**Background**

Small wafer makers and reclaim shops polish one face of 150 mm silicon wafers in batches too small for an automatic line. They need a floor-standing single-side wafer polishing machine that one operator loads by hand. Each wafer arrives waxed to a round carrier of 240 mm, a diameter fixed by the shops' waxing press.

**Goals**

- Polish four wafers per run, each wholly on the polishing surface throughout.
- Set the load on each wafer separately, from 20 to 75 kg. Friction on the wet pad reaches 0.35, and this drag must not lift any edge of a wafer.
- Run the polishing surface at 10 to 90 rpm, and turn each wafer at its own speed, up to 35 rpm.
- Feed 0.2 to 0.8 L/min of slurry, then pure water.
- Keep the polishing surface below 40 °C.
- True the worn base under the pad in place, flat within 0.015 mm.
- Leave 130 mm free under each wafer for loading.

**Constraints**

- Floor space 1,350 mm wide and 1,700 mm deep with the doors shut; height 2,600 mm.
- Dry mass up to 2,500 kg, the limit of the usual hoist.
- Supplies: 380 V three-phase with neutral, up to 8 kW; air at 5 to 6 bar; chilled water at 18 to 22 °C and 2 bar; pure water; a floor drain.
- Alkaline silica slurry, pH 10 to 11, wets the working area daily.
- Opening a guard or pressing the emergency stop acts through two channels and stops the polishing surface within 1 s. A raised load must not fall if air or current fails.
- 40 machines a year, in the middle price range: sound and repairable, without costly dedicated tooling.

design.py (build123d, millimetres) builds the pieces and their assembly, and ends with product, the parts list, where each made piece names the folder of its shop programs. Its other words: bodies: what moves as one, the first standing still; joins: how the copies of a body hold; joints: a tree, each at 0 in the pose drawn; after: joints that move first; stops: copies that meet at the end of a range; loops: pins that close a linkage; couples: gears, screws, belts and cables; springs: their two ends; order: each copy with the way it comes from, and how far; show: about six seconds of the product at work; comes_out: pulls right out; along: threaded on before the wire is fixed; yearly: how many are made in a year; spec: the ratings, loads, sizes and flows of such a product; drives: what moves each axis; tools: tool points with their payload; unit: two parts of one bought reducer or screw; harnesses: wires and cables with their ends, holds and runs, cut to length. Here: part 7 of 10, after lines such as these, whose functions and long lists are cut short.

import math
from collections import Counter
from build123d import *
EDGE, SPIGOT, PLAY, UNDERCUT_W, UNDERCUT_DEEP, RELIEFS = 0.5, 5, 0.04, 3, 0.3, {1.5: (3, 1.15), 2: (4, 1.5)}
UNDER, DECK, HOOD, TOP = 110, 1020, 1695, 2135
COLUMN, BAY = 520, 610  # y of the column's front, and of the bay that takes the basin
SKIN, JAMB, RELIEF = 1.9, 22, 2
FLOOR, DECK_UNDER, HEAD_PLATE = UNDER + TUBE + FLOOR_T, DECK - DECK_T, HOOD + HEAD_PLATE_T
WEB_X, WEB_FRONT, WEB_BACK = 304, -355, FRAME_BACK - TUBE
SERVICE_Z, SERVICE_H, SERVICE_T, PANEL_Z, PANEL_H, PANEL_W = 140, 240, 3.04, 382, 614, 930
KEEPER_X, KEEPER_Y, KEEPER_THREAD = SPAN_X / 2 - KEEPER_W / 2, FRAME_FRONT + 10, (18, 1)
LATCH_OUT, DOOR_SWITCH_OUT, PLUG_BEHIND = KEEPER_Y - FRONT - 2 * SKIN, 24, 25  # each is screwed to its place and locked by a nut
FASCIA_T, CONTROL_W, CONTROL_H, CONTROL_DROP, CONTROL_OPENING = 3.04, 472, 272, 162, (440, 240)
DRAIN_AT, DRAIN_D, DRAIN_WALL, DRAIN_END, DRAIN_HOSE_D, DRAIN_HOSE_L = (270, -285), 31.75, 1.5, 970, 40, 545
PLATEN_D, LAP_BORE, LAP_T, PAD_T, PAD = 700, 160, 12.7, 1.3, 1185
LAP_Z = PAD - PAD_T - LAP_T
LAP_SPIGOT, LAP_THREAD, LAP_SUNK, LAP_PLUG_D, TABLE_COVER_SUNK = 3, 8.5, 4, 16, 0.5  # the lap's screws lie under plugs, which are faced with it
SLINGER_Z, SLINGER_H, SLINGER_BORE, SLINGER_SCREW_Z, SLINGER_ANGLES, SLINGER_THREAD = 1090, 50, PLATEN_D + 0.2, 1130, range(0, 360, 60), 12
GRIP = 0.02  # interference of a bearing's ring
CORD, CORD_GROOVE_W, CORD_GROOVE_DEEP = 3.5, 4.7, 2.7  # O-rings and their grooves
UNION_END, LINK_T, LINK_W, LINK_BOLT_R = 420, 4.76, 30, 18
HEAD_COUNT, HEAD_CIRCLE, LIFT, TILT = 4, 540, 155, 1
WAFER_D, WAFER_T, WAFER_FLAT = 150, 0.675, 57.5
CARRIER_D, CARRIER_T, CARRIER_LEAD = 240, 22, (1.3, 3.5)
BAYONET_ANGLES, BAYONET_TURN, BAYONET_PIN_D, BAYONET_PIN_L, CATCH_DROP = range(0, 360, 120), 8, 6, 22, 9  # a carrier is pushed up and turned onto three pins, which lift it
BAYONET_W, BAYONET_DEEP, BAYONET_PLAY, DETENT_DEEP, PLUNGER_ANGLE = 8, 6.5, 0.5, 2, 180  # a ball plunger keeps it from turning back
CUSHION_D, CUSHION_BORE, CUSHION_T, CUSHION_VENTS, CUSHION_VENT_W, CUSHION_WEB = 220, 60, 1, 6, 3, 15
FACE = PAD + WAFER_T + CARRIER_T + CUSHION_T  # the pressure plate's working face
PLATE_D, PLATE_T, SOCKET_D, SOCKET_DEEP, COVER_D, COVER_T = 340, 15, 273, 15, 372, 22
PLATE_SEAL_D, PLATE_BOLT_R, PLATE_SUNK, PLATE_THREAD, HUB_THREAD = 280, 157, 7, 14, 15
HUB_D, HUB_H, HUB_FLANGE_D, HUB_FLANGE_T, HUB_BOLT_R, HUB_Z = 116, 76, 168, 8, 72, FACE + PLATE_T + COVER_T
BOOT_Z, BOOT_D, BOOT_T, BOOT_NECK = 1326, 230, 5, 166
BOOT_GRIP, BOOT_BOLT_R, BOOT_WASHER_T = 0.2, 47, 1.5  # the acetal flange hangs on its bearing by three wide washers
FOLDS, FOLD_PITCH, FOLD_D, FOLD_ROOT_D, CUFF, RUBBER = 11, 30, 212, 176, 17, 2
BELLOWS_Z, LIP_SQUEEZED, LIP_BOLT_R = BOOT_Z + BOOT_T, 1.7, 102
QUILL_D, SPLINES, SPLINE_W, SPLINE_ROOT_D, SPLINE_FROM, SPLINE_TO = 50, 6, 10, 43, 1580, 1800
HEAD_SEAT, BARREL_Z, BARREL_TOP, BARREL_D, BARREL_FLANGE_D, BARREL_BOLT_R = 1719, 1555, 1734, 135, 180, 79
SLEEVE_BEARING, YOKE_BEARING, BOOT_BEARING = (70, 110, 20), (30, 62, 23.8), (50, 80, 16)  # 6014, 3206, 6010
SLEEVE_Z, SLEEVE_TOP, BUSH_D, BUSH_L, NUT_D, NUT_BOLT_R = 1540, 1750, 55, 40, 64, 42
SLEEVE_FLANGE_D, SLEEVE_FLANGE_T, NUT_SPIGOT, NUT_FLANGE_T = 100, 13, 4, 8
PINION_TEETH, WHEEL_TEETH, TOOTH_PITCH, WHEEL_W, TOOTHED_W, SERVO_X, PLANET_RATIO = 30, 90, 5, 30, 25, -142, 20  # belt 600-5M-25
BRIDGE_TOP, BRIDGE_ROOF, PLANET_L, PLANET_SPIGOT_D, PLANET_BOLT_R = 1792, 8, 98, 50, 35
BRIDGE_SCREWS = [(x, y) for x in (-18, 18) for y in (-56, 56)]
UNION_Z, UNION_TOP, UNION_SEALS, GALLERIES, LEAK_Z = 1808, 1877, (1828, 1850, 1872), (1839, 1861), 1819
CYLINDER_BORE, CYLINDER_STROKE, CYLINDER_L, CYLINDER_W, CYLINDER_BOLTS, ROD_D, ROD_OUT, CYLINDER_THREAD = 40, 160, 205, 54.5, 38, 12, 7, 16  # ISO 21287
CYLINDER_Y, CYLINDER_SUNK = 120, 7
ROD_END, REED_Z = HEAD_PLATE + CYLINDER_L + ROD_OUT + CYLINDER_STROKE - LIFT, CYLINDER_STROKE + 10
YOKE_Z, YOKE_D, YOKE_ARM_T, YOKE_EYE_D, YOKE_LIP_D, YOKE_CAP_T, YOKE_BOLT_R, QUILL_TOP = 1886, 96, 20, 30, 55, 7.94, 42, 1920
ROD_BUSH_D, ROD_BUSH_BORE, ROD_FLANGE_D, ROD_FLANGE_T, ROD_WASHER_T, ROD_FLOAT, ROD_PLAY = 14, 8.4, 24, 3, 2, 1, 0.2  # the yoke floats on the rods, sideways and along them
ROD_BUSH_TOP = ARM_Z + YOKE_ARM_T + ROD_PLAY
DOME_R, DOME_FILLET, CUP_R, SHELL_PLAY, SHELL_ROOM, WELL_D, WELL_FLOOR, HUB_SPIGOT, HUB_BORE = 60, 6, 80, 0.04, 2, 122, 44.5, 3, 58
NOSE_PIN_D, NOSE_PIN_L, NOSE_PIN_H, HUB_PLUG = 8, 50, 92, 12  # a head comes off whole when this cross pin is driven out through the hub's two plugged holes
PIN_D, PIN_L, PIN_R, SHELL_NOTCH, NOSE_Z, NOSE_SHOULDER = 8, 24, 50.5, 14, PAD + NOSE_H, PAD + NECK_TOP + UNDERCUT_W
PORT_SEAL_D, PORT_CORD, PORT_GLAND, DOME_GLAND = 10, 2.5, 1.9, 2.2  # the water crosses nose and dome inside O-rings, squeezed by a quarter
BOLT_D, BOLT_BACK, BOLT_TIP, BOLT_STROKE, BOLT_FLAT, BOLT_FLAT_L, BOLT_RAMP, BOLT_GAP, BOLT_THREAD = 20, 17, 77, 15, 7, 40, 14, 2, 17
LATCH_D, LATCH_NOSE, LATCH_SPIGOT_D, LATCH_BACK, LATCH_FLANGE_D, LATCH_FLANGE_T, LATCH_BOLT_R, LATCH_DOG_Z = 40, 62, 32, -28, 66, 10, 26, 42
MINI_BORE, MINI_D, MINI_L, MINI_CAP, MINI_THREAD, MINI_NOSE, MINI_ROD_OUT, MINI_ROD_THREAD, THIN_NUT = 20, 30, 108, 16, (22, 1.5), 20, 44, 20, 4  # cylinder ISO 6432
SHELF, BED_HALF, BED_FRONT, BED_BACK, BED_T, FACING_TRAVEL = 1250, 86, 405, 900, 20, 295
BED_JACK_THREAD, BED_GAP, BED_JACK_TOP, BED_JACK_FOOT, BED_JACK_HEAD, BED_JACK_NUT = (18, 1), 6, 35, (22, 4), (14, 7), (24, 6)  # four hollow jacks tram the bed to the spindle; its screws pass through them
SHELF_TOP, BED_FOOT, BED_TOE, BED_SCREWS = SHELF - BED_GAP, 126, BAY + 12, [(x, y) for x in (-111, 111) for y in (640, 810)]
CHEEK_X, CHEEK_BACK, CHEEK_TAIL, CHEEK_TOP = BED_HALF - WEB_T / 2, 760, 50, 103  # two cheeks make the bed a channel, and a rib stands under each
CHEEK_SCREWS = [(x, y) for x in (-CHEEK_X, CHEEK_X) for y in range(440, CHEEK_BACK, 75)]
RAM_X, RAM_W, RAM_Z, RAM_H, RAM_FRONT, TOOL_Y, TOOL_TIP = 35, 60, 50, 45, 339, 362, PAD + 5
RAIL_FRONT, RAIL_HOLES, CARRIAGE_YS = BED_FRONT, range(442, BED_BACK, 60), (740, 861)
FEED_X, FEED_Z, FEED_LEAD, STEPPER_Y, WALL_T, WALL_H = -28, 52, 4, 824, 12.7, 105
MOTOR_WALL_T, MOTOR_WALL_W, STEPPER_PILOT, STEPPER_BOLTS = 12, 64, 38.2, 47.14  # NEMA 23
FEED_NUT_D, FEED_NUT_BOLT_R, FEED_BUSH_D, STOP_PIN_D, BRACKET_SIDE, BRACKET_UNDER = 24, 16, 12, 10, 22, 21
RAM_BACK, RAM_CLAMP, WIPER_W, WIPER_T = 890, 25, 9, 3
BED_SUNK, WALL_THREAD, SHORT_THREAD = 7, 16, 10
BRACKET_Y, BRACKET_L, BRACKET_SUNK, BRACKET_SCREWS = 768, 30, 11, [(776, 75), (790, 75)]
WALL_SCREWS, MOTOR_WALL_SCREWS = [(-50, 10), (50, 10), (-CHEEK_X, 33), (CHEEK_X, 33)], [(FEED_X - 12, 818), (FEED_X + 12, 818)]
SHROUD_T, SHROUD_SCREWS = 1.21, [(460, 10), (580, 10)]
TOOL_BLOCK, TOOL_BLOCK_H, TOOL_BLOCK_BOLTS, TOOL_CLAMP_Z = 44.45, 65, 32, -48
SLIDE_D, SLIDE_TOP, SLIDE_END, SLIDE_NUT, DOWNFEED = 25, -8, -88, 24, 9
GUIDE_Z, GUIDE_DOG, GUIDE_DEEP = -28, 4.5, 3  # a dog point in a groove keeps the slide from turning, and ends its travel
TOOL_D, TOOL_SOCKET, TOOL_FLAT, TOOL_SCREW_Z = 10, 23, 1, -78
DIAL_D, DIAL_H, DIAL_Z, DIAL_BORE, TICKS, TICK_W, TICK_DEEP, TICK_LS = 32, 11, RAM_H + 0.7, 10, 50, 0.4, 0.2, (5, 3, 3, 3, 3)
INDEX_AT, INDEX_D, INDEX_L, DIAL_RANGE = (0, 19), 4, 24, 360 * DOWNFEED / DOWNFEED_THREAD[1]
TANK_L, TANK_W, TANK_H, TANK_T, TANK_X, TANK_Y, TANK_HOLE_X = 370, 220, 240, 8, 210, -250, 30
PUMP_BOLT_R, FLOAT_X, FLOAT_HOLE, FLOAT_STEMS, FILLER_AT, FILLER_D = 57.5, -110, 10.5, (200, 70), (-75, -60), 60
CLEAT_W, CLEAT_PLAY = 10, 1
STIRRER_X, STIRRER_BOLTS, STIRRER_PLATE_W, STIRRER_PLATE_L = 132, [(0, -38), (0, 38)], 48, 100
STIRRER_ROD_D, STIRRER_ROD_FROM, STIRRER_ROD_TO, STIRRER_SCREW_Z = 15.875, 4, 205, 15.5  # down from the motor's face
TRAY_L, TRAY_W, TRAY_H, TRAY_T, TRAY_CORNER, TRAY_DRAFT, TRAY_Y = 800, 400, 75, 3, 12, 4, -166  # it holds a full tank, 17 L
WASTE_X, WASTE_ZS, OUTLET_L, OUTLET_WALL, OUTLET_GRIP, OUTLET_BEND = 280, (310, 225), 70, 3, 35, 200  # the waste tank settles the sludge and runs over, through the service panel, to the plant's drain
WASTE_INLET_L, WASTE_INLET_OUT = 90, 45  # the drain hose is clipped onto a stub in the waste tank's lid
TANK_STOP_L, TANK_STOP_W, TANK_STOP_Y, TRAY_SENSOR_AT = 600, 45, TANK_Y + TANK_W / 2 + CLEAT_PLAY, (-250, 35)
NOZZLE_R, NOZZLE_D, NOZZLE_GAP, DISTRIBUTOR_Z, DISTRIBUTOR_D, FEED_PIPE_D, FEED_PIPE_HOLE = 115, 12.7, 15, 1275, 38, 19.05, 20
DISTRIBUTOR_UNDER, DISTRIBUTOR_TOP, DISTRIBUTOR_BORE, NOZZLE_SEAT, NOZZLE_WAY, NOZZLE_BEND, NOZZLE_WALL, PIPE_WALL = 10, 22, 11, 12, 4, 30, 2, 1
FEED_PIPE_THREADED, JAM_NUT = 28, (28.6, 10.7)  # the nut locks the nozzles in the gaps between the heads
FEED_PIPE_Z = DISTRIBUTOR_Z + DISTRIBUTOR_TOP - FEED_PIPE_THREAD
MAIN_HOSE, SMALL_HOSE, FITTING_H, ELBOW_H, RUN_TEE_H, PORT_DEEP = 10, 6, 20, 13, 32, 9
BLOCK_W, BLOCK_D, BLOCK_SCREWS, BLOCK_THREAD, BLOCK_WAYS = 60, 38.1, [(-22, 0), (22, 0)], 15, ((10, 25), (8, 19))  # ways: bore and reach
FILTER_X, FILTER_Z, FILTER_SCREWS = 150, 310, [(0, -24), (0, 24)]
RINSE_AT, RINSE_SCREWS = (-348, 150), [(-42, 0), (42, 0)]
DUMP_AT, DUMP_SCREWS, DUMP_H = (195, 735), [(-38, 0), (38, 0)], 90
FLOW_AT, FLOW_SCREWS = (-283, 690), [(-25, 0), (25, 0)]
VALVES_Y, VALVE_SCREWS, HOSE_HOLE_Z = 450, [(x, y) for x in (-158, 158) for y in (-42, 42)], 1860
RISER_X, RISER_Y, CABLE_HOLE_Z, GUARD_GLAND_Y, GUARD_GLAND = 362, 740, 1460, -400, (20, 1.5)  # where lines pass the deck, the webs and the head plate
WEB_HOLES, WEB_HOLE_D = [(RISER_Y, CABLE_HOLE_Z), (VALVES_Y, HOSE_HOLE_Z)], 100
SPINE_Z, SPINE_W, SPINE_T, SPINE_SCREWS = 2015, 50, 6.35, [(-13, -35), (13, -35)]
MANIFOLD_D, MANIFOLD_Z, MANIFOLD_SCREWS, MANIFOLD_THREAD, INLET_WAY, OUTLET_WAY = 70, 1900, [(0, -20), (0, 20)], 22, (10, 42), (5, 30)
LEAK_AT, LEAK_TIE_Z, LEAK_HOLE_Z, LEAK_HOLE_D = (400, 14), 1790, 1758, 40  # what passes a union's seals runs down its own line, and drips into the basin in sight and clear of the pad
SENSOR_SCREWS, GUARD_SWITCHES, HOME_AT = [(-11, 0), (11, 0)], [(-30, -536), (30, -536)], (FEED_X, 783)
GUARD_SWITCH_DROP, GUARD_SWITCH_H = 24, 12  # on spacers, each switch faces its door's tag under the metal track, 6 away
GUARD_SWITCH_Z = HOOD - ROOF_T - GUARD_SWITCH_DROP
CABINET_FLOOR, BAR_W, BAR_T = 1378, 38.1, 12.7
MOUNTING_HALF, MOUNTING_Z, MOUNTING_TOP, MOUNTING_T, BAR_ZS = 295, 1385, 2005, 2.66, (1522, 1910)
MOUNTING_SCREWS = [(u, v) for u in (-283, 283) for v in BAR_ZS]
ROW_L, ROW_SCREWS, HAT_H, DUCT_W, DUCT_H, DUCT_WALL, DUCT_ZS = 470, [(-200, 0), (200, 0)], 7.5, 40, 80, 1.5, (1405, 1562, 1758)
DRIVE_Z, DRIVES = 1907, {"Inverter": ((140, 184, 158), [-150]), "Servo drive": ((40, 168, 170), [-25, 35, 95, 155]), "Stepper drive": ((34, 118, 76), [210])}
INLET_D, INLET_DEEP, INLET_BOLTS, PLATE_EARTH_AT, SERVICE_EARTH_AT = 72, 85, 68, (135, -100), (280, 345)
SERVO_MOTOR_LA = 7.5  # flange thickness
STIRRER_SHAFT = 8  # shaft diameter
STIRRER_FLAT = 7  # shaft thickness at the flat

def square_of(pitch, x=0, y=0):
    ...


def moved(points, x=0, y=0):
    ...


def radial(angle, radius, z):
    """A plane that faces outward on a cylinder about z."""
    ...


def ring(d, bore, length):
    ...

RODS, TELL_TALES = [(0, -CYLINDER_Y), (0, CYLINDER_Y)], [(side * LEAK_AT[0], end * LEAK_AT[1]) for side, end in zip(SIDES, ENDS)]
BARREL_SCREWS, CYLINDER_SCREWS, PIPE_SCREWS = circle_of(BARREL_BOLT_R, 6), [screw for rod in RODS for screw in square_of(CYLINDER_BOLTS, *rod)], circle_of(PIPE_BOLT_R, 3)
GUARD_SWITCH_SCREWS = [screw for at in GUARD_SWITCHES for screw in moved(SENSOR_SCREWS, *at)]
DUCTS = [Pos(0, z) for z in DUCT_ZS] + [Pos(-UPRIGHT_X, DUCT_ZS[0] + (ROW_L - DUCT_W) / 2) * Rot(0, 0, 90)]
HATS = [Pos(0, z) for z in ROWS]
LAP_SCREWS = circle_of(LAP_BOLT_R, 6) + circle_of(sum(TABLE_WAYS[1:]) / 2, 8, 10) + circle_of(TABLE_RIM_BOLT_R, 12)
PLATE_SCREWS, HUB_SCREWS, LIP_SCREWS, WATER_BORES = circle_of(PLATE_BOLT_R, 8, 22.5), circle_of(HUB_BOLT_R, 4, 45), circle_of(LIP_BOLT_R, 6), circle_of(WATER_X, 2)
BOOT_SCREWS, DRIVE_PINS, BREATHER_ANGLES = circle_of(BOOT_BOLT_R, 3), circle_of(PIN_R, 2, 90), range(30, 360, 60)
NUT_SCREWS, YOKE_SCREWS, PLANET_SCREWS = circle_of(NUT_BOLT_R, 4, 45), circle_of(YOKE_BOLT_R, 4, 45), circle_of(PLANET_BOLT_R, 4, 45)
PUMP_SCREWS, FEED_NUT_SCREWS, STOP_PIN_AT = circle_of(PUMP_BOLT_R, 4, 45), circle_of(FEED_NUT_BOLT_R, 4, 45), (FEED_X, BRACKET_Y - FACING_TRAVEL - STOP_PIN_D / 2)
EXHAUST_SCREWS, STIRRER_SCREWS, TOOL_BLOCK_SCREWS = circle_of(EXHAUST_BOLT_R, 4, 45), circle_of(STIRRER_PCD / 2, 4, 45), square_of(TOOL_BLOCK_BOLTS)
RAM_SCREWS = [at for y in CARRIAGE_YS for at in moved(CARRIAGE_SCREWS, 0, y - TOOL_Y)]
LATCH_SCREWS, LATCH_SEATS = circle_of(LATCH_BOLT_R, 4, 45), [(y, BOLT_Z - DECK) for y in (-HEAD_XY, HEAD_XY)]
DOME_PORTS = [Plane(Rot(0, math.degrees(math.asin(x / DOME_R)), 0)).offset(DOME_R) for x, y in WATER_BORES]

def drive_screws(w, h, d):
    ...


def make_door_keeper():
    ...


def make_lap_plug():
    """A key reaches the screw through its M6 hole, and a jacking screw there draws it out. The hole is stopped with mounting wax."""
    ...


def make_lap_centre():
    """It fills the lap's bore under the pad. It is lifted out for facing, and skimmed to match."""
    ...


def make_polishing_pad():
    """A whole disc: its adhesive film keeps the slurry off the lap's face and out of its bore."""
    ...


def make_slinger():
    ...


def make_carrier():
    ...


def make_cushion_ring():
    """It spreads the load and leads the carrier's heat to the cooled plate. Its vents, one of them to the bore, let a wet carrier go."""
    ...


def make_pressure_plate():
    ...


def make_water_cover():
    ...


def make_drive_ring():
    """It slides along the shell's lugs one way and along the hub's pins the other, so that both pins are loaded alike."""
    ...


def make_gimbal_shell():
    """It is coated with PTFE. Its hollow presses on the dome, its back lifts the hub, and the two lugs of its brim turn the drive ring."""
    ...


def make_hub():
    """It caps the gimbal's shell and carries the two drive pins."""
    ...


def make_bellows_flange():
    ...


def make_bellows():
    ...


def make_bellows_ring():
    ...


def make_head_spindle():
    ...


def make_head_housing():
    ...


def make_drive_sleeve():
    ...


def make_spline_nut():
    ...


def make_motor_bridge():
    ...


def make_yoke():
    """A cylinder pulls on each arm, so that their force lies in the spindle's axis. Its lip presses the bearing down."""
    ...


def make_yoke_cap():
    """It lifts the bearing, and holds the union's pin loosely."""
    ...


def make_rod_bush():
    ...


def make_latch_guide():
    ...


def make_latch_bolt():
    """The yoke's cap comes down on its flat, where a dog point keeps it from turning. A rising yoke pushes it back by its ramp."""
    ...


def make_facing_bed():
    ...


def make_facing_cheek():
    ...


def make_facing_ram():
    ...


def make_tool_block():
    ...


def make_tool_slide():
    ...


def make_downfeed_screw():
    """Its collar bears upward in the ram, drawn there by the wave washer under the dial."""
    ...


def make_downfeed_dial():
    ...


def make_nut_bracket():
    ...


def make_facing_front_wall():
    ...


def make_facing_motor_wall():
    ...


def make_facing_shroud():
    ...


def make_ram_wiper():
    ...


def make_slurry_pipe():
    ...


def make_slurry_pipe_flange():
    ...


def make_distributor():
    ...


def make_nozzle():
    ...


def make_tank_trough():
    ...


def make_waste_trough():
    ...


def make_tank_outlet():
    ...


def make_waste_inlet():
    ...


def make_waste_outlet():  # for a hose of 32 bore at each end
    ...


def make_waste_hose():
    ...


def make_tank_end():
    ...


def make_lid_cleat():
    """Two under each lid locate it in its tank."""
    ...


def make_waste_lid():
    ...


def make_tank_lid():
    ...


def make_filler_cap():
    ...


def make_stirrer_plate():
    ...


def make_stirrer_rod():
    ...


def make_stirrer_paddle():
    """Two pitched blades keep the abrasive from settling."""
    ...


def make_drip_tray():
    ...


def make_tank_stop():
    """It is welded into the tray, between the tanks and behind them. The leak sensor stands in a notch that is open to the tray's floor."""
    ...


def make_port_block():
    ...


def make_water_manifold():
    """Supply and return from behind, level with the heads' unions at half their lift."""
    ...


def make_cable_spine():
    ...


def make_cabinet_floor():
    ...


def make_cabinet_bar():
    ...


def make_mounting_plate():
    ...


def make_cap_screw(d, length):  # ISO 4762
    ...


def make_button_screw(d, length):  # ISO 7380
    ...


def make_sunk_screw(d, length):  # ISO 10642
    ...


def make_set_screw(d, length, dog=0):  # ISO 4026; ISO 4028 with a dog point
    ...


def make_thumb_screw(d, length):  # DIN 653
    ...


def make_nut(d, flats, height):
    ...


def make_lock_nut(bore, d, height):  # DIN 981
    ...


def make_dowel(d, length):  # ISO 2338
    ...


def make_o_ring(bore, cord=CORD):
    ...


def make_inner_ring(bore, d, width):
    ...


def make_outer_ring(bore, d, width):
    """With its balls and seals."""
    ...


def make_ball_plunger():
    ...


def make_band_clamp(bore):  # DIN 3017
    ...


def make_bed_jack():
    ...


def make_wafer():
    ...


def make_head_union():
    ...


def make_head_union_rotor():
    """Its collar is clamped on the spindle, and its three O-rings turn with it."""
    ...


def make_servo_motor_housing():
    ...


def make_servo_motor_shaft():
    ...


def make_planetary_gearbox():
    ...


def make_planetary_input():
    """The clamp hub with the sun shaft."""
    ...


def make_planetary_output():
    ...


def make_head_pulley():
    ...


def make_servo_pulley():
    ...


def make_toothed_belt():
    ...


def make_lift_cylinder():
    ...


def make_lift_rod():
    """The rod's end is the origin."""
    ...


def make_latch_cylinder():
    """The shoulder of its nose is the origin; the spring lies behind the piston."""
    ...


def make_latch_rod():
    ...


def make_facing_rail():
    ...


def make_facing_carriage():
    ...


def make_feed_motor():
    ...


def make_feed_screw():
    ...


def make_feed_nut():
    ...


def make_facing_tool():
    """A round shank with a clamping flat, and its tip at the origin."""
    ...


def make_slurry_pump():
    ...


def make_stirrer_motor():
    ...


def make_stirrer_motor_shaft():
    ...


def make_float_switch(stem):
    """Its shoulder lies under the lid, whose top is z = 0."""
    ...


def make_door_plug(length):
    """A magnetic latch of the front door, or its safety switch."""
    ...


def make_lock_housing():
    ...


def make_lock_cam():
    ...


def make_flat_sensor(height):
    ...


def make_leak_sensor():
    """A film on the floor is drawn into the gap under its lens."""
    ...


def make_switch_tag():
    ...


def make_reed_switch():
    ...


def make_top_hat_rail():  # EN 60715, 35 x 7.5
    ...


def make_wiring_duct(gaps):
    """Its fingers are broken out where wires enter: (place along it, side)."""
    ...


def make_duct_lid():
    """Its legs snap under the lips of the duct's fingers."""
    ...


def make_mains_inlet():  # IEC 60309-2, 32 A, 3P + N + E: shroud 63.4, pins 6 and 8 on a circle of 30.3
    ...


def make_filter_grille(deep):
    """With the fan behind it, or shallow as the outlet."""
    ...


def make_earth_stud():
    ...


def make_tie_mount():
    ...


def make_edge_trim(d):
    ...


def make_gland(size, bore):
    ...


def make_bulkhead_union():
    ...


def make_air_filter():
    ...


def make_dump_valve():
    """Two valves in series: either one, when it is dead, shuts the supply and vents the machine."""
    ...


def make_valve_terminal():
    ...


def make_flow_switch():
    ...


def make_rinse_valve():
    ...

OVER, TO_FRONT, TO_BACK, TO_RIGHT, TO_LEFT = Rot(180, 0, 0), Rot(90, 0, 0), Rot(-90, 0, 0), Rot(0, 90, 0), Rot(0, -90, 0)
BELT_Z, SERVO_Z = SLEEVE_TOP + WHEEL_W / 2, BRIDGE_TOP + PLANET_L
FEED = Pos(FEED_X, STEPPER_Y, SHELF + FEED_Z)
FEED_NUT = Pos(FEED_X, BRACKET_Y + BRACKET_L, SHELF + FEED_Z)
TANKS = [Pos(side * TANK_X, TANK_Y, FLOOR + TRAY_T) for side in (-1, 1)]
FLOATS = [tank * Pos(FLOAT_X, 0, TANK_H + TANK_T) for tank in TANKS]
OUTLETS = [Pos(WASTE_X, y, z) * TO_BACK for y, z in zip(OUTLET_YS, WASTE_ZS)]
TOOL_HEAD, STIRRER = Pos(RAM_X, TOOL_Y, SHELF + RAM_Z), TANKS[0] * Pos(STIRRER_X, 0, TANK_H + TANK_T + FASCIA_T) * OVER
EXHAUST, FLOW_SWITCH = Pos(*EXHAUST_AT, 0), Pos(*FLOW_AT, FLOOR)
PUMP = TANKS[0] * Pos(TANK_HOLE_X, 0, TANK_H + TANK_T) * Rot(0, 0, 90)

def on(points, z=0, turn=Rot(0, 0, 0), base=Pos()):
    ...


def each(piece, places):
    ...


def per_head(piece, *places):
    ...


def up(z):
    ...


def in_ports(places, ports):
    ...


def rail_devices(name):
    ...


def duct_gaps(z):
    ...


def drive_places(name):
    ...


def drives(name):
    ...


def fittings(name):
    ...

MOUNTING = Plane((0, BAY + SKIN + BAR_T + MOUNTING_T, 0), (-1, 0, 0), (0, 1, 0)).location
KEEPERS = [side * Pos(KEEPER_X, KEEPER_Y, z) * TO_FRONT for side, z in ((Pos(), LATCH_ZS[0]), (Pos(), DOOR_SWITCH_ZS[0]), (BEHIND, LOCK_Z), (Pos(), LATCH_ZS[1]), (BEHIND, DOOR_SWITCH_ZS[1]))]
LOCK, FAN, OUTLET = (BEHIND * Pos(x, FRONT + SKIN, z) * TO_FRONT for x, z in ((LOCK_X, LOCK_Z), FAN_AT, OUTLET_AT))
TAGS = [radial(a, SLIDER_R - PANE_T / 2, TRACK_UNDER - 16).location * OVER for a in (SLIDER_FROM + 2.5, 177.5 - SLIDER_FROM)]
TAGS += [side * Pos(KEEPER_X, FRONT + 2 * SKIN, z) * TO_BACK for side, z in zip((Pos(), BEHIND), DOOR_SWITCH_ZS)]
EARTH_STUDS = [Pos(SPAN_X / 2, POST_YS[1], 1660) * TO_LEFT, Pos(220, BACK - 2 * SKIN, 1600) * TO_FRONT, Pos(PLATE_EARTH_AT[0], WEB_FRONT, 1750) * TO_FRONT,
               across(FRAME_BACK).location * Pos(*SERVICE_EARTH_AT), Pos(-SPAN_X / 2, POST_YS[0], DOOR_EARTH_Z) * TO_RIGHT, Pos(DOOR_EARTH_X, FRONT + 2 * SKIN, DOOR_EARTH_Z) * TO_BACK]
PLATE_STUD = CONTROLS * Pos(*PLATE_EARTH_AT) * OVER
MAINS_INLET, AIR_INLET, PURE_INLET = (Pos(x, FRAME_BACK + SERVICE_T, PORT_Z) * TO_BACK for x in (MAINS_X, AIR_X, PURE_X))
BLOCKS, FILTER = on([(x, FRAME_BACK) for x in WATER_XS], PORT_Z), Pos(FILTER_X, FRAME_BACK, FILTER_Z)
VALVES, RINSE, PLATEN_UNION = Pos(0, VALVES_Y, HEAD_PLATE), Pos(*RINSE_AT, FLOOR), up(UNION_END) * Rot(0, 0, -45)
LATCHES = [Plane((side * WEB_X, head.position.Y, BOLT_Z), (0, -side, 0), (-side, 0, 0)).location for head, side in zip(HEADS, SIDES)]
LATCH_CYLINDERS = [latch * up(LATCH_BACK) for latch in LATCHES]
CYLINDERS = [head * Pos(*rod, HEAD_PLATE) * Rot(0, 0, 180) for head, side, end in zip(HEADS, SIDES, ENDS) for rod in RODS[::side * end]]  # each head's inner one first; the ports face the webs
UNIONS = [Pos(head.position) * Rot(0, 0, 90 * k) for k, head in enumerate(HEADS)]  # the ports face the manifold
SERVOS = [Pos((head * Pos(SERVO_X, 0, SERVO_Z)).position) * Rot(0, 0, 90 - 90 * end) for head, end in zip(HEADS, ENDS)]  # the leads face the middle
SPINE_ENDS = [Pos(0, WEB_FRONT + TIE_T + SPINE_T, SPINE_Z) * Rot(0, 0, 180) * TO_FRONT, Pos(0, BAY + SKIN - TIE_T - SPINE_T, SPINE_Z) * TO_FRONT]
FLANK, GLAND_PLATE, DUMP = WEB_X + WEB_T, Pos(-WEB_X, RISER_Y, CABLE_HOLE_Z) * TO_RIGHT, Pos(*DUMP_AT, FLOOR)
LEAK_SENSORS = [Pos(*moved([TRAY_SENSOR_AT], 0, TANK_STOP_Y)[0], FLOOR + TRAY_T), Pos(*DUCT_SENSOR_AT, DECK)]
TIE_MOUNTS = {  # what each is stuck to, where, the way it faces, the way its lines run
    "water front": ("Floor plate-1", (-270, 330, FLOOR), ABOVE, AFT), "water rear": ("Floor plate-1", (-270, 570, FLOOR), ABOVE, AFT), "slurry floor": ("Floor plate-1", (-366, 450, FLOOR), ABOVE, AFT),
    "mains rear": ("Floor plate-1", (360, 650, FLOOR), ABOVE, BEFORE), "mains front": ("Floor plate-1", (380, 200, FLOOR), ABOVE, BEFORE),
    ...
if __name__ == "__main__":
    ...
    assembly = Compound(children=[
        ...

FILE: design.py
        *each(make_lap_plug(), on(LAP_SCREWS, LAP_Z + LAP_T - LAP_SUNK)),  # Lap plug
        up(LAP_Z + LAP_SPIGOT) * make_lap_centre(),  # Lap centre-1
        up(PAD - PAD_T) * make_polishing_pad(),  # Polishing pad-1
        up(SLINGER_Z) * make_slinger(),  # Slinger-1
        *each(make_button_screw(5, 10), [radial(a, SLINGER_BORE / 2 + SKIN, SLINGER_SCREW_Z).location for a in SLINGER_ANGLES]),  # Slinger screw

        *per_head(make_wafer(), up(PAD)),  # Wafer
        *per_head(make_carrier(), up(PAD + WAFER_T)),  # Carrier
        *per_head(make_cushion_ring(), up(FACE - CUSHION_T)),  # Cushion ring
        *per_head(make_pressure_plate(), up(FACE)),  # Pressure plate
        *per_head(make_ball_plunger(), radial(PLUNGER_ANGLE, CARRIER_D / 2 + 0.5, FACE - CATCH_DROP).location),  # Ball plunger
        *per_head(make_dowel(BAYONET_PIN_D, BAYONET_PIN_L), *[radial(a, SOCKET_D / 2 - BAYONET_PIN_L, FACE - CATCH_DROP).location for a in BAYONET_ANGLES]),  # Bayonet pin
        *per_head(make_o_ring(PLATE_SEAL_D), up(FACE + PLATE_T - CORD_GROOVE_DEEP / 2)),  # Plate seal
        *per_head(make_water_cover(), up(FACE + PLATE_T)),  # Water cover
        *per_head(make_cap_screw(6, 20), *on(PLATE_SCREWS, FACE + PLATE_SUNK, OVER)),  # Plate screw
        *per_head(make_o_ring(PORT_SEAL_D, PORT_CORD), *[up(PAD) * port.offset(PORT_GLAND / 2 - DOME_GLAND).location for port in DOME_PORTS]),  # Dome seal
        *per_head(make_drive_ring(), up(PAD + WELL_FLOOR)),  # Drive ring
        *per_head(make_gimbal_shell(), up(PAD)),  # Gimbal shell
        *per_head(make_o_ring(PORT_SEAL_D, PORT_CORD), *on(WATER_BORES, NOSE_Z - PORT_GLAND / 2)),  # Nose seal
        *per_head(make_dowel(NOSE_PIN_D, NOSE_PIN_L), radial(90, -NOSE_PIN_L / 2, PAD + NOSE_PIN_H).location),  # Nose pin
        *per_head(make_set_screw(HUB_PLUG, HUB_PLUG), *[radial(angle, HUB_D / 2 - EDGE, PAD + NOSE_PIN_H).location for angle in (90, 270)]),  # Hub plug
        *per_head(make_hub(), up(HUB_Z)),  # Hub
        *per_head(make_cap_screw(12, 20), *on(HUB_SCREWS, HUB_Z + HUB_FLANGE_T)),  # Hub screw
        *per_head(make_dowel(PIN_D, PIN_L), *on(DRIVE_PINS, HUB_Z - PIN_L / 2)),  # Drive pin
        *per_head(make_head_spindle(), up(NOSE_Z)),  # Head spindle
        *per_head(make_bellows_flange(), up(BOOT_Z)),  # Bellows flange
        *per_head(make_outer_ring(*BOOT_BEARING), up(BELLOWS_Z + CUFF - BOOT_BEARING[2])),  # Bellows bearing outer
        *per_head(make_inner_ring(*BOOT_BEARING), up(BELLOWS_Z + CUFF - BOOT_BEARING[2])),  # Bellows bearing inner
        *per_head(ring(20, 5.3, BOOT_WASHER_T), *on(BOOT_SCREWS, BELLOWS_Z + CUFF)),  # Bellows bearing washer
        *per_head(make_button_screw(5, 12), *on(BOOT_SCREWS, BELLOWS_Z + CUFF + BOOT_WASHER_T)),  # Bellows bearing screw
        *per_head(make_bellows(), up(BELLOWS_Z)),  # Bellows
        *per_head(make_bellows_ring(), up(BELLOWS_Z + LIP_SQUEEZED)),  # Bellows ring
        *per_head(make_button_screw(4, 10), *on(LIP_SCREWS, BOOT_Z, OVER)),  # Bellows screw
        *per_head(make_band_clamp(BARREL_D + 2 * RUBBER), up(HOOD - 10) * Rot(0, 0, 225)),  # Band clamp
        *per_head(make_head_housing(), up(BARREL_Z)),  # Head housing
        *per_head(make_cap_screw(8, 35), *on(BARREL_SCREWS, BARREL_TOP)),  # Head housing screw
        *per_head(make_outer_ring(*SLEEVE_BEARING), up(BARREL_Z), up(BARREL_TOP) * OVER),  # Sleeve bearing outer
        *per_head(make_inner_ring(*SLEEVE_BEARING), up(BARREL_Z), up(BARREL_TOP) * OVER),  # Sleeve bearing inner
        *per_head(make_drive_sleeve(), up(SLEEVE_Z)),  # Drive sleeve
        *per_head(make_lock_nut(70, 92, 12), up(BARREL_Z) * OVER),  # Sleeve lock nut
        *per_head(ring(BUSH_D + 2 * GRIP, QUILL_D + 0.06, BUSH_L), up(SLEEVE_Z), up(SLEEVE_TOP - SPIGOT - BUSH_L)),  # Guide bush
        *per_head(make_head_pulley(), up(SLEEVE_TOP)),  # Head pulley
        *per_head(make_spline_nut(), up(SLEEVE_TOP)),  # Spline nut
        *per_head(make_cap_screw(6, 45), *on(NUT_SCREWS, SLEEVE_TOP + WHEEL_W + NUT_FLANGE_T)),  # Spline nut screw
        *per_head(make_toothed_belt(), up(BELT_Z) * Rot(0, 0, 180)),  # Toothed belt
        *per_head(make_servo_pulley(), Pos(SERVO_X, 0, BELT_Z) * OVER),  # Servo pulley
        *per_head(make_motor_bridge(), Pos(SERVO_X, 0, HEAD_PLATE)),  # Motor bridge
        *per_head(ring(12, 6.4, 1.6), *on(moved(BRIDGE_SCREWS, SERVO_X), BRIDGE_TOP)),  # Bridge washer
        *per_head(make_cap_screw(6, 80), *on(moved(BRIDGE_SCREWS, SERVO_X), BRIDGE_TOP + 1.6)),  # Bridge screw
        *per_head(make_planetary_gearbox(), Pos(SERVO_X, 0, BRIDGE_TOP) * OVER),  # Planetary gearbox
        *per_head(make_planetary_output(), Pos(SERVO_X, 0, BRIDGE_TOP) * OVER),  # Planetary output
        *per_head(make_planetary_input(), Pos(SERVO_X, 0, BRIDGE_TOP) * OVER),  # Planetary input
        *per_head(make_cap_screw(5, 12), *on(moved(PLANET_SCREWS, SERVO_X), BRIDGE_TOP + 6)),  # Gearbox screw
        *each(make_servo_motor_housing(), [servo * OVER for servo in SERVOS]),  # Servo motor
        *per_head(make_servo_motor_shaft(), Pos(SERVO_X, 0, SERVO_Z) * OVER),  # Servo shaft
        *per_head(make_cap_screw(5, 16), *on(moved(PLANET_SCREWS, SERVO_X), SERVO_Z + SERVO_MOTOR_LA)),  # Servo screw
        *each(make_lift_cylinder(), CYLINDERS),  # Lift cylinder
        *each(make_lift_rod(), [place * up(ROD_END - HEAD_PLATE) for place in CYLINDERS]),  # Lift rod
        *per_head(make_cap_screw(6, 30), *on(CYLINDER_SCREWS, HOOD + CYLINDER_SUNK, OVER)),  # Cylinder screw
        *per_head(make_yoke(), up(YOKE_Z)),  # Yoke
        *per_head(make_rod_bush(), *on(RODS, ROD_END)),  # Rod bush
        *per_head(ring(ROD_FLANGE_D, 8.4, ROD_WASHER_T), *on(RODS, ROD_BUSH_TOP)),  # Rod washer
        *per_head(make_cap_screw(8, 40), *on(RODS, ROD_BUSH_TOP + ROD_WASHER_T)),  # Rod screw
        *per_head(make_outer_ring(*YOKE_BEARING), up(YOKE_Z)),  # Yoke bearing outer
        *per_head(make_inner_ring(*YOKE_BEARING), up(YOKE_Z)),  # Yoke bearing inner
        *each(make_yoke_cap(), [union * up(YOKE_Z - YOKE_CAP_T) for union in UNIONS]),  # Yoke cap
        *per_head(make_cap_screw(5, 20), *on(YOKE_SCREWS, YOKE_Z - YOKE_CAP_T, OVER)),  # Yoke cap screw
        *per_head(make_lock_nut(YOKE_BEARING[0], 45, 7), up(YOKE_Z + YOKE_BEARING[2])),  # Yoke lock nut
        *each(make_head_union(), [union * up(UNION_Z) for union in UNIONS]),  # Head union
        *per_head(make_head_union_rotor(), up(SPLINE_TO)),  # Head union rotor
        *per_head(make_o_ring(39.6), *[up(z - (CORD_GROOVE_W - CORD) / 2) for z in UNION_SEALS]),  # Union seal
        *each(make_latch_guide(), LATCHES),  # Latch guide
        *each(make_cap_screw(6, 25), [place for latch in LATCHES for place in on(LATCH_SCREWS, LATCH_FLANGE_T, base=latch)]),  # Latch screw
        *each(make_latch_bolt(), LATCHES),  # Latch bolt
        *each(make_set_screw(6, 12, 3), in_ports(LATCHES, [radial(90, BOLT_FLAT + 12.1, LATCH_DOG_Z)])),  # Latch guide screw
        *each(make_latch_cylinder(), LATCH_CYLINDERS),  # Latch cylinder
        *each(make_latch_rod(), LATCH_CYLINDERS),  # Latch rod
        *each(make_nut(8, 13, THIN_NUT), [latch * up(BOLT_BACK - THIN_NUT) for latch in LATCHES]),  # Latch rod nut

        Pos(0, BED_FRONT, SHELF) * make_facing_bed(),  # Facing bed-1
        *each(make_bed_jack(), on(BED_SCREWS, SHELF)),  # Bed jack
        *each(make_nut(BED_JACK_THREAD[0], *BED_JACK_NUT), on(BED_SCREWS, SHELF + BED_T)),  # Bed jack nut
        *each(make_cap_screw(8, 55), on(BED_SCREWS, SHELF + BED_JACK_TOP)),  # Bed screw
        *each(make_facing_cheek(), on([(-CHEEK_X, BED_FRONT), (CHEEK_X, BED_FRONT)], SHELF)),  # Facing cheek
        *each(make_cap_screw(6, 25), on(CHEEK_SCREWS, SHELF + BED_SUNK, OVER)),  # Facing cheek screw
        Pos(RAM_X, RAIL_FRONT, SHELF + BED_T) * make_facing_rail(),  # Facing rail-1
        *each(make_cap_screw(5, 20), on([(RAM_X, y) for y in RAIL_HOLES], SHELF + BED_T + 9)),  # Rail screw
        *each(make_facing_carriage(), on([(RAM_X, y) for y in CARRIAGE_YS], SHELF + BED_T)),  # Facing carriage
        Pos(RAM_X, TOOL_Y, SHELF + RAM_Z) * make_facing_ram(),  # Facing ram-1
        *each(make_cap_screw(5, 30), on(RAM_SCREWS, RAM_CLAMP, base=TOOL_HEAD)),  # Ram screw
        Pos(FEED_X, BRACKET_Y, SHELF + FEED_Z) * make_nut_bracket(),  # Nut bracket-1
        *each(make_cap_screw(6, 60), [Pos(RAM_X + RAM_W / 2 - BRACKET_SUNK, y, SHELF + z) * TO_RIGHT for y, z in BRACKET_SCREWS]),  # Nut bracket screw
        FEED_NUT * TO_FRONT * make_feed_nut(),  # Feed nut-1
        *each(make_cap_screw(4, 20), on(FEED_NUT_SCREWS, 10, base=FEED_NUT * TO_BACK)),  # Feed nut screw
        FEED * TO_FRONT * make_feed_motor(),  # Feed motor-1
        FEED * TO_FRONT * make_feed_screw(),  # Feed screw-1
        *each(make_cap_screw(5, 16), on(square_of(STEPPER_BOLTS), 5, base=FEED * TO_BACK)),  # Feed motor screw
        FEED * make_facing_motor_wall(),  # Facing motor wall-1
        *each(make_cap_screw(6, 20), on(MOTOR_WALL_SCREWS, SHELF + BED_SUNK, OVER)),  # Motor wall screw
        Pos(0, BED_FRONT, SHELF) * make_facing_front_wall(),  # Facing front wall-1
        *each(make_cap_screw(6, 25), [Pos(x, BED_FRONT - WALL_T, SHELF + z) * TO_FRONT for x, z in WALL_SCREWS]),  # Front wall screw
        Pos(FEED_X, BED_FRONT, SHELF + FEED_Z) * TO_FRONT * ring(FEED_BUSH_D + 2 * GRIP, 8.04, 12),  # Feed bush-1
        Pos(*STOP_PIN_AT, SHELF) * ring(STOP_PIN_D, 0, 40),  # Facing stop pin-1
        Pos(0, BED_FRONT - WALL_T, SHELF) * make_facing_shroud(),  # Facing shroud-1
        *each(make_button_screw(4, 8), [Pos(side * (BED_HALF + SHROUD_T), y, SHELF + z) * Rot(0, 90 * side, 0) for side in (-1, 1) for y, z in SHROUD_SCREWS]),  # Shroud screw
        Pos(RAM_X, TOOL_Y, TOOL_TIP) * make_facing_tool(),  # Facing tool-1
        TOOL_HEAD * radial(0, TOOL_D / 2 - TOOL_FLAT + 8, TOOL_SCREW_Z).location * make_set_screw(6, 8),  # Tool screw-1
        TOOL_HEAD * make_tool_block(),  # Tool block-1

        *each(make_cap_screw(5, 35), on(TOOL_BLOCK_SCREWS, RAM_CLAMP, base=TOOL_HEAD)),  # Tool block screw
        TOOL_HEAD * make_tool_slide(),  # Tool slide-1
        TOOL_HEAD * radial(90, SLIDE_D / 2 - GUIDE_DEEP + 12.5, GUIDE_Z).location * make_set_screw(6, 12, 3),  # Guide screw-1
        TOOL_HEAD * radial(0, (SLIDE_D - PLAY) / 2 + 12, TOOL_CLAMP_Z).location * make_thumb_screw(6, 12),  # Tool clamp screw-1
        TOOL_HEAD * make_downfeed_screw(),  # Downfeed screw-1
        TOOL_HEAD * up(RAM_H) * ring(20, 10.5, 0.5),  # Dial washer-1
        TOOL_HEAD * up(DIAL_Z) * make_downfeed_dial(),  # Downfeed dial-1
        TOOL_HEAD * radial(0, DIAL_BORE / 2 - TOOL_FLAT + 10, DIAL_Z + DIAL_H / 2).location * make_set_screw(4, 10),  # Dial screw-1
        TOOL_HEAD * Pos(*INDEX_AT, DIAL_Z + DIAL_H - INDEX_L) * ring(INDEX_D, 0, INDEX_L),  # Index pin-1

        up(FEED_PIPE_Z) * make_slurry_pipe(),  # Slurry pipe-1
        up(HEAD_PLATE) * make_slurry_pipe_flange(),  # Slurry pipe flange-1
        *each(make_cap_screw(5, 16), on(PIPE_SCREWS, HEAD_PLATE + LINK_T)),  # Slurry pipe screw
        up(DISTRIBUTOR_Z) * make_distributor(),  # Distributor-1
        up(DISTRIBUTOR_Z + DISTRIBUTOR_TOP) * make_nut(FEED_PIPE_D, *JAM_NUT),  # Distributor nut-1
        *each(make_nozzle(), [up(DISTRIBUTOR_Z) * Rot(0, 0, 90 * k) for k in range(HEAD_COUNT)]),  # Nozzle
        Pos(0, TRAY_Y, FLOOR) * make_drip_tray(),  # Drip tray-1
        Pos(0, TANK_STOP_Y, FLOOR + TRAY_T) * make_tank_stop(),  # Tank stop-1
        *each(make_leak_sensor(), LEAK_SENSORS),  # Leak sensor
        TANKS[0] * make_tank_trough(),  # Tank trough-1
        TANKS[1] * make_waste_trough(),  # Waste trough-1
        OUTLETS[0] * make_tank_outlet(),  # Tank outlet-1
        OUTLETS[1] * make_waste_outlet(),  # Waste outlet-1
        Pos(WASTE_X, 0, 0) * make_waste_hose(),  # Waste hose-1
        *each(make_tank_end(), [tank * Pos(side * (TANK_L - TANK_T) / 2, 0) for tank in TANKS for side in (-1, 1)]),  # Tank end
        TANKS[0] * up(TANK_H) * make_tank_lid(),  # Tank lid-1
        TANKS[1] * up(TANK_H) * make_waste_lid(),  # Waste lid-1
        Pos(*DRAIN_AT, FLOOR + TRAY_T + TANK_H + TANK_T + WASTE_INLET_OUT - WASTE_INLET_L) * make_waste_inlet(),  # Waste inlet-1
        *each(make_lid_cleat(), [tank * Pos(0, side * (TANK_W / 2 - TANK_T - CLEAT_PLAY - CLEAT_W / 2), TANK_H - TANK_T) for tank in TANKS for side in (-1, 1)]),  # Lid cleat
        TANKS[0] * Pos(*FILLER_AT, TANK_H + TANK_T) * make_filler_cap(),  # Filler cap-1
        STIRRER * make_stirrer_plate(),  # Stirrer plate-1
        STIRRER * make_stirrer_motor(),  # Stirrer motor-1
        STIRRER * make_stirrer_motor_shaft(),  # Stirrer motor shaft-1
        *each(make_cap_screw(3, 8), on(STIRRER_SCREWS, FASCIA_T, base=STIRRER)),  # Stirrer motor screw
        *each(make_cap_screw(6, 20), on(STIRRER_BOLTS, 0, OVER, STIRRER)),  # Stirrer bolt
        STIRRER * make_stirrer_rod(),  # Stirrer rod-1
        STIRRER * radial(0, STIRRER_FLAT - STIRRER_SHAFT / 2 + 5, STIRRER_SCREW_Z).location * make_set_screw(4, 5),  # Stirrer set screw-1
        STIRRER * up(STIRRER_ROD_TO) * make_stirrer_paddle(),  # Stirrer paddle-1
        FLOATS[0] * make_float_switch(FLOAT_STEMS[0]),  # Low level switch-1
        FLOATS[1] * make_float_switch(FLOAT_STEMS[1]),  # High level switch-1
        *each(make_nut(10, 17, 6), FLOATS),  # Float nut
        PUMP * make_slurry_pump(),  # Slurry pump-1
        *each(make_cap_screw(6, 30), on(PUMP_SCREWS, 10, base=PUMP)),  # Pump screw
        *each(ring(18, 6.4, 1.6), on(PUMP_SCREWS, -TANK_T, OVER, PUMP) + on(STIRRER_BOLTS, FASCIA_T + TANK_T, base=STIRRER)),  # Tank lid washer
        *each(make_nut(6, 10, 5.2), on(PUMP_SCREWS, -TANK_T - 1.6, OVER, PUMP) + on(STIRRER_BOLTS, FASCIA_T + TANK_T + 1.6, base=STIRRER)),  # Tank lid nut
        Pos(*DRAIN_AT, DECK_UNDER) * OVER * ring(DRAIN_HOSE_D, DRAIN_D, DRAIN_HOSE_L),  # Drain hose-1
        *each(make_band_clamp(DRAIN_HOSE_D), [*(Pos(*DRAIN_AT, z) * Rot(0, 0, 180) for z in (DRAIN_END + 8, DECK_UNDER - DRAIN_HOSE_L + 15)), OUTLETS[0] * up(OUTLET_L - 20) * Rot(0, 0, 270), OUTLETS[1] * up(8) * Rot(0, 0, 270)]),  # Drain clip
        Pos(RAM_X, BED_FRONT - WALL_T, SHELF + RAM_Z) * make_ram_wiper(),  # Ram wiper-1

        *each(make_door_keeper(), KEEPERS),  # Door keeper
        *each(make_door_plug(LATCH_OUT), KEEPERS[::3]),  # Door latch
        *each(make_door_plug(DOOR_SWITCH_OUT), KEEPERS[1::3]),  # Door switch
        *each(make_nut(KEEPER_THREAD[0], 24, 4), KEEPERS[:2] + KEEPERS[3:]),  # Keeper nut
        LOCK * make_lock_housing(),  # Lock housing-1
        LOCK * make_lock_cam(),  # Lock cam-1
        LOCK * up(-SKIN) * OVER * make_nut(22, 27, 5),  # Lock nut-1
        *each(make_switch_tag(), TAGS),  # Switch tag
        *each(ring(10, 4.3, GUARD_SWITCH_DROP), on(GUARD_SWITCH_SCREWS, GUARD_SWITCH_Z)),  # Guard switch spacer
        *each(make_flat_sensor(GUARD_SWITCH_H), on(GUARD_SWITCHES, GUARD_SWITCH_Z, OVER)),  # Guard switch
        *each(make_sunk_screw(4, 40), on(GUARD_SWITCH_SCREWS, GUARD_SWITCH_Z - GUARD_SWITCH_H, OVER)),  # Guard switch screw
        Pos(0, GUARD_GLAND_Y, HEAD_PLATE) * make_gland(GUARD_GLAND[0], 9),  # Guard gland-1
        Pos(*HOME_AT, SHELF + BED_T) * make_flat_sensor(10),  # Home switch-1
        *each(make_sunk_screw(4, 16), on(moved(SENSOR_SCREWS, *HOME_AT), SHELF + BED_T + 10)),  # Home switch screw
        *each(make_reed_switch(), [place * up(REED_Z) for place in CYLINDERS[::2]]),  # Reed switch

        *each(make_port_block(), BLOCKS),  # Port block
        *each(make_button_screw(5, 10), [block * Pos(x, SERVICE_T, z) * TO_BACK for block in BLOCKS for x, z in BLOCK_SCREWS]),  # Port block screw
        *each(make_bulkhead_union(), [AIR_INLET, PURE_INLET]),  # Bulkhead union
        *each(make_nut(20, 24, 5), [place * up(-SERVICE_T) * OVER for place in (AIR_INLET, PURE_INLET)]),  # Bulkhead nut
        MAINS_INLET * make_mains_inlet(),  # Mains inlet-1
        *each(make_button_screw(5, 16), on(square_of(INLET_BOLTS), 5, base=MAINS_INLET)),  # Inlet screw
        *each(make_nut(5, 8, 4.7), on(square_of(INLET_BOLTS), -SERVICE_T, OVER, MAINS_INLET)),  # Inlet nut
        FILTER * make_air_filter(),  # Air filter-1
        *each(make_button_screw(5, 12), [FILTER * Pos(x, SERVICE_T, z) * TO_BACK for x, z in FILTER_SCREWS]),  # Air filter screw
        *each(make_nut(5, 8, 4.7), [FILTER * Pos(x, -4, z) * TO_FRONT for x, z in FILTER_SCREWS]),  # Air filter nut
        DUMP * make_dump_valve(),  # Dump valve-1
        VALVES * make_valve_terminal(),  # Valve terminal-1
        *each(make_cap_screw(6, 20), on(VALVE_SCREWS, 10, base=VALVES) + on(DUMP_SCREWS, 10, base=DUMP)),  # Valve screw
        RINSE * make_rinse_valve(),  # Rinse valve-1
        *each(make_cap_screw(6, 20), on(RINSE_SCREWS, 10, base=RINSE)),  # Rinse valve screw
        FLOW_SWITCH * make_flow_switch(),  # Flow switch-1
        *each(make_cap_screw(6, 16), on(FLOW_SCREWS, 6, base=FLOW_SWITCH)),  # Flow switch screw
        *each(make_edge_trim(WEB_HOLE_D), [Pos(x, y, z) * TO_RIGHT for x, holes in ((-FLANK, WEB_HOLES[1:]), (WEB_X, WEB_HOLES)) for y, z in holes]),  # Edge trim
        *each(make_edge_trim(LEAK_HOLE_D), on([(-FLANK, 0), (WEB_X, 0)], LEAK_HOLE_Z, TO_RIGHT)),  # Leak grommet
        up(SPINE_Z) * make_cable_spine(),  # Cable spine-1
        *each(make_cap_screw(6, 16), [place for end in SPINE_ENDS for place in on(SPINE_SCREWS, base=end)]),  # Spine screw
        up(MANIFOLD_Z) * make_water_manifold(),  # Water manifold-1
        *each(make_sunk_screw(6, 25), on(MANIFOLD_SCREWS, SPINE_Z)),  # Manifold screw
        *fittings("Cylinder tee"),  # Cylinder tee
        *fittings("Cylinder fitting"),  # Cylinder fitting
        *fittings("Latch tee"),  # Latch tee
        *fittings("Latch elbow"),  # Latch elbow
        *fittings("Regulator elbow"),  # Regulator elbow
        *fittings("Filter elbow"),  # Filter elbow
        *fittings("Head water fitting"),  # Head water fitting
        *fittings("Manifold outlet"),  # Manifold outlet
        *fittings("Manifold inlet"),  # Manifold inlet
        *fittings("Leak fitting"),  # Leak fitting
        *fittings("Block fitting"),  # Block fitting
        *fittings("Platen water fitting"),  # Platen water fitting
        *fittings("Pump fitting"),  # Pump fitting
        *fittings("Slurry elbow"),  # Slurry elbow

        Pos(0, BAY, CABINET_FLOOR) * make_cabinet_floor(),  # Cabinet floor-1
        *each(make_cabinet_bar(), on([(0, z) for z in BAR_ZS], -MOUNTING_T, base=MOUNTING)),  # Cabinet bar
        MOUNTING * Pos(0, MOUNTING_Z) * make_mounting_plate(),  # Mounting plate-1
        *each(make_button_screw(6, 12), on(MOUNTING_SCREWS, base=MOUNTING)),  # Mounting plate screw
        *each(make_top_hat_rail(), [MOUNTING * row for row in HATS]),  # Top hat rail
        *each(make_button_screw(4, 6), [place for row in HATS for place in on(ROW_SCREWS, 1, base=MOUNTING * row)]),  # Top hat screw
        MOUNTING * DUCTS[0] * make_wiring_duct(duct_gaps(DUCT_ZS[0])),  # Lower duct-1
        MOUNTING * DUCTS[1] * make_wiring_duct(duct_gaps(DUCT_ZS[1])),  # Middle duct-1
        MOUNTING * DUCTS[2] * make_wiring_duct(duct_gaps(DUCT_ZS[2])),  # Upper duct-1
        MOUNTING * DUCTS[3] * make_wiring_duct([(z - DUCTS[3].position.Y, -1) for z in DUCT_ZS]),  # Upright duct-1
        *each(make_button_screw(4, 6), [place for row in DUCTS for place in on(ROW_SCREWS, DUCT_WALL, base=MOUNTING * row)]),  # Duct screw
        *each(make_duct_lid(), [MOUNTING * row * up(DUCT_H) for row in DUCTS]),  # Duct lid
        *rail_devices("Mains terminals"),  # Mains terminals
        *rail_devices("Potential block"),  # Potential block
        *rail_devices("Main breaker"),  # Main breaker
        *rail_devices("Control breaker"),  # Control breaker
        *rail_devices("Contactor"),  # Contactor
        *rail_devices("Drive breaker"),  # Drive breaker
        *rail_devices("Pump breaker"),  # Pump breaker
        *rail_devices("Power supply"),  # Power supply
        *rail_devices("Safety relay"),  # Safety relay
        *rail_devices("Controller"),  # Controller
        *rail_devices("Extension module"),  # Extension module
        *rail_devices("Analogue module"),  # Analogue module
        *drives("Inverter"),  # Inverter
        *drives("Servo drive"),  # Servo drive
        *drives("Stepper drive"),  # Stepper drive
        *each(make_cap_screw(4, 8), [screw for name, (size, _) in DRIVES.items() for place in drive_places(name) for screw in on(drive_screws(*size), 3, base=place)]),  # Drive screw
        FAN * make_filter_grille(55),  # Cabinet fan-1
        OUTLET * make_filter_grille(18),  # Cabinet outlet-1
        *each(make_earth_stud(), EARTH_STUDS),  # Earth stud
        PLATE_STUD * make_earth_stud(),  # Plate earth stud-1
        *each(make_nut(6, 10, 5.2), [place * up(5) for place in (*EARTH_STUDS, PLATE_STUD)]),  # Earth nut
        *each(make_tie_mount(), [Plane(at, tuple(way), tuple(face)).location for _, at, face, way in TIE_MOUNTS.values()]),  # Tie mount
    ])


# The product


def made(material, finish, **more):
    return {"material": material, "finish": finish, **more}


def unit(name, material, finish, grams, *threads, **more):
    return {"bought": name, "material": material, "finish": finish, "grams": grams, **({"threads": list(threads)} if threads else {}), **more}


def standard(name, finish=None):
    return {"bought": name, **({"finish": finish} if finish else {})}


def thread(d, pitch, z0, z1, at=(0, 0), male=False):
    return {"male": male, "d": d, "pitch": pitch, "from": [*at, z0], "to": [*at, z1]}


def pipe_threads(size, ports):
    return [{"male": False, "d": size[0], "pitch": size[1], "from": list(port.origin), "to": list(port.offset(-PORT_DEEP).origin)} for port in ports]


def on_rail(name, grams):
    return unit(f"{name}, with rail clip", "PA6-GF30 V0", "light grey plastic", grams)


PAINT, BRIGHT, BLACK, WHITE = "#c9cac5 paint", "stainless steel", "black plastic", "#f0f0ee plastic"
FRAME, SHEET, GUARDING, STAINLESS = made("mild steel S235", PAINT), made("steel DC01", PAINT), made("steel DC01", "yellow paint"), made("stainless steel 304", BRIGHT)
STEEL, ALUMINIUM, BRONZE = made("steel C45", "blackened steel"), made("aluminium 6061-T6", "anodised aluminium"), made("bronze CuSn12", "bronze")
PLATED, GLAZING, TANK, WETTED = made("steel C45", "nickel"), made("acrylic", "clear"), made("PP", "#e4e0d2 plastic"), made("stainless steel 316", BRIGHT)
RACE = "bearing steel 100Cr6", "ground steel"
MAIN_MOTOR = "IEC foot motor 112M B3, 4 kW, 1440 rpm, 380 V delta, with a spring-applied brake of 40 N m, its fast rectifier, and a separately driven fan of 380 V 60 W in its cowl"
REDUCER = "worm gearbox 110, ratio 10, bore 42, input shaft 28, 600 N m"
SERVO = "AC servo motor 60 flange, 0.4 kW, 3000 rpm"
PLANETARY = "two-stage planetary gearbox, flange 60, ratio 20, 55 N m, keyed clamp hub 14"
CYLINDER = f"compact air cylinder {CYLINDER_BORE} x {CYLINDER_STROKE}, low friction, magnetic piston, 754 N at 6 bar"
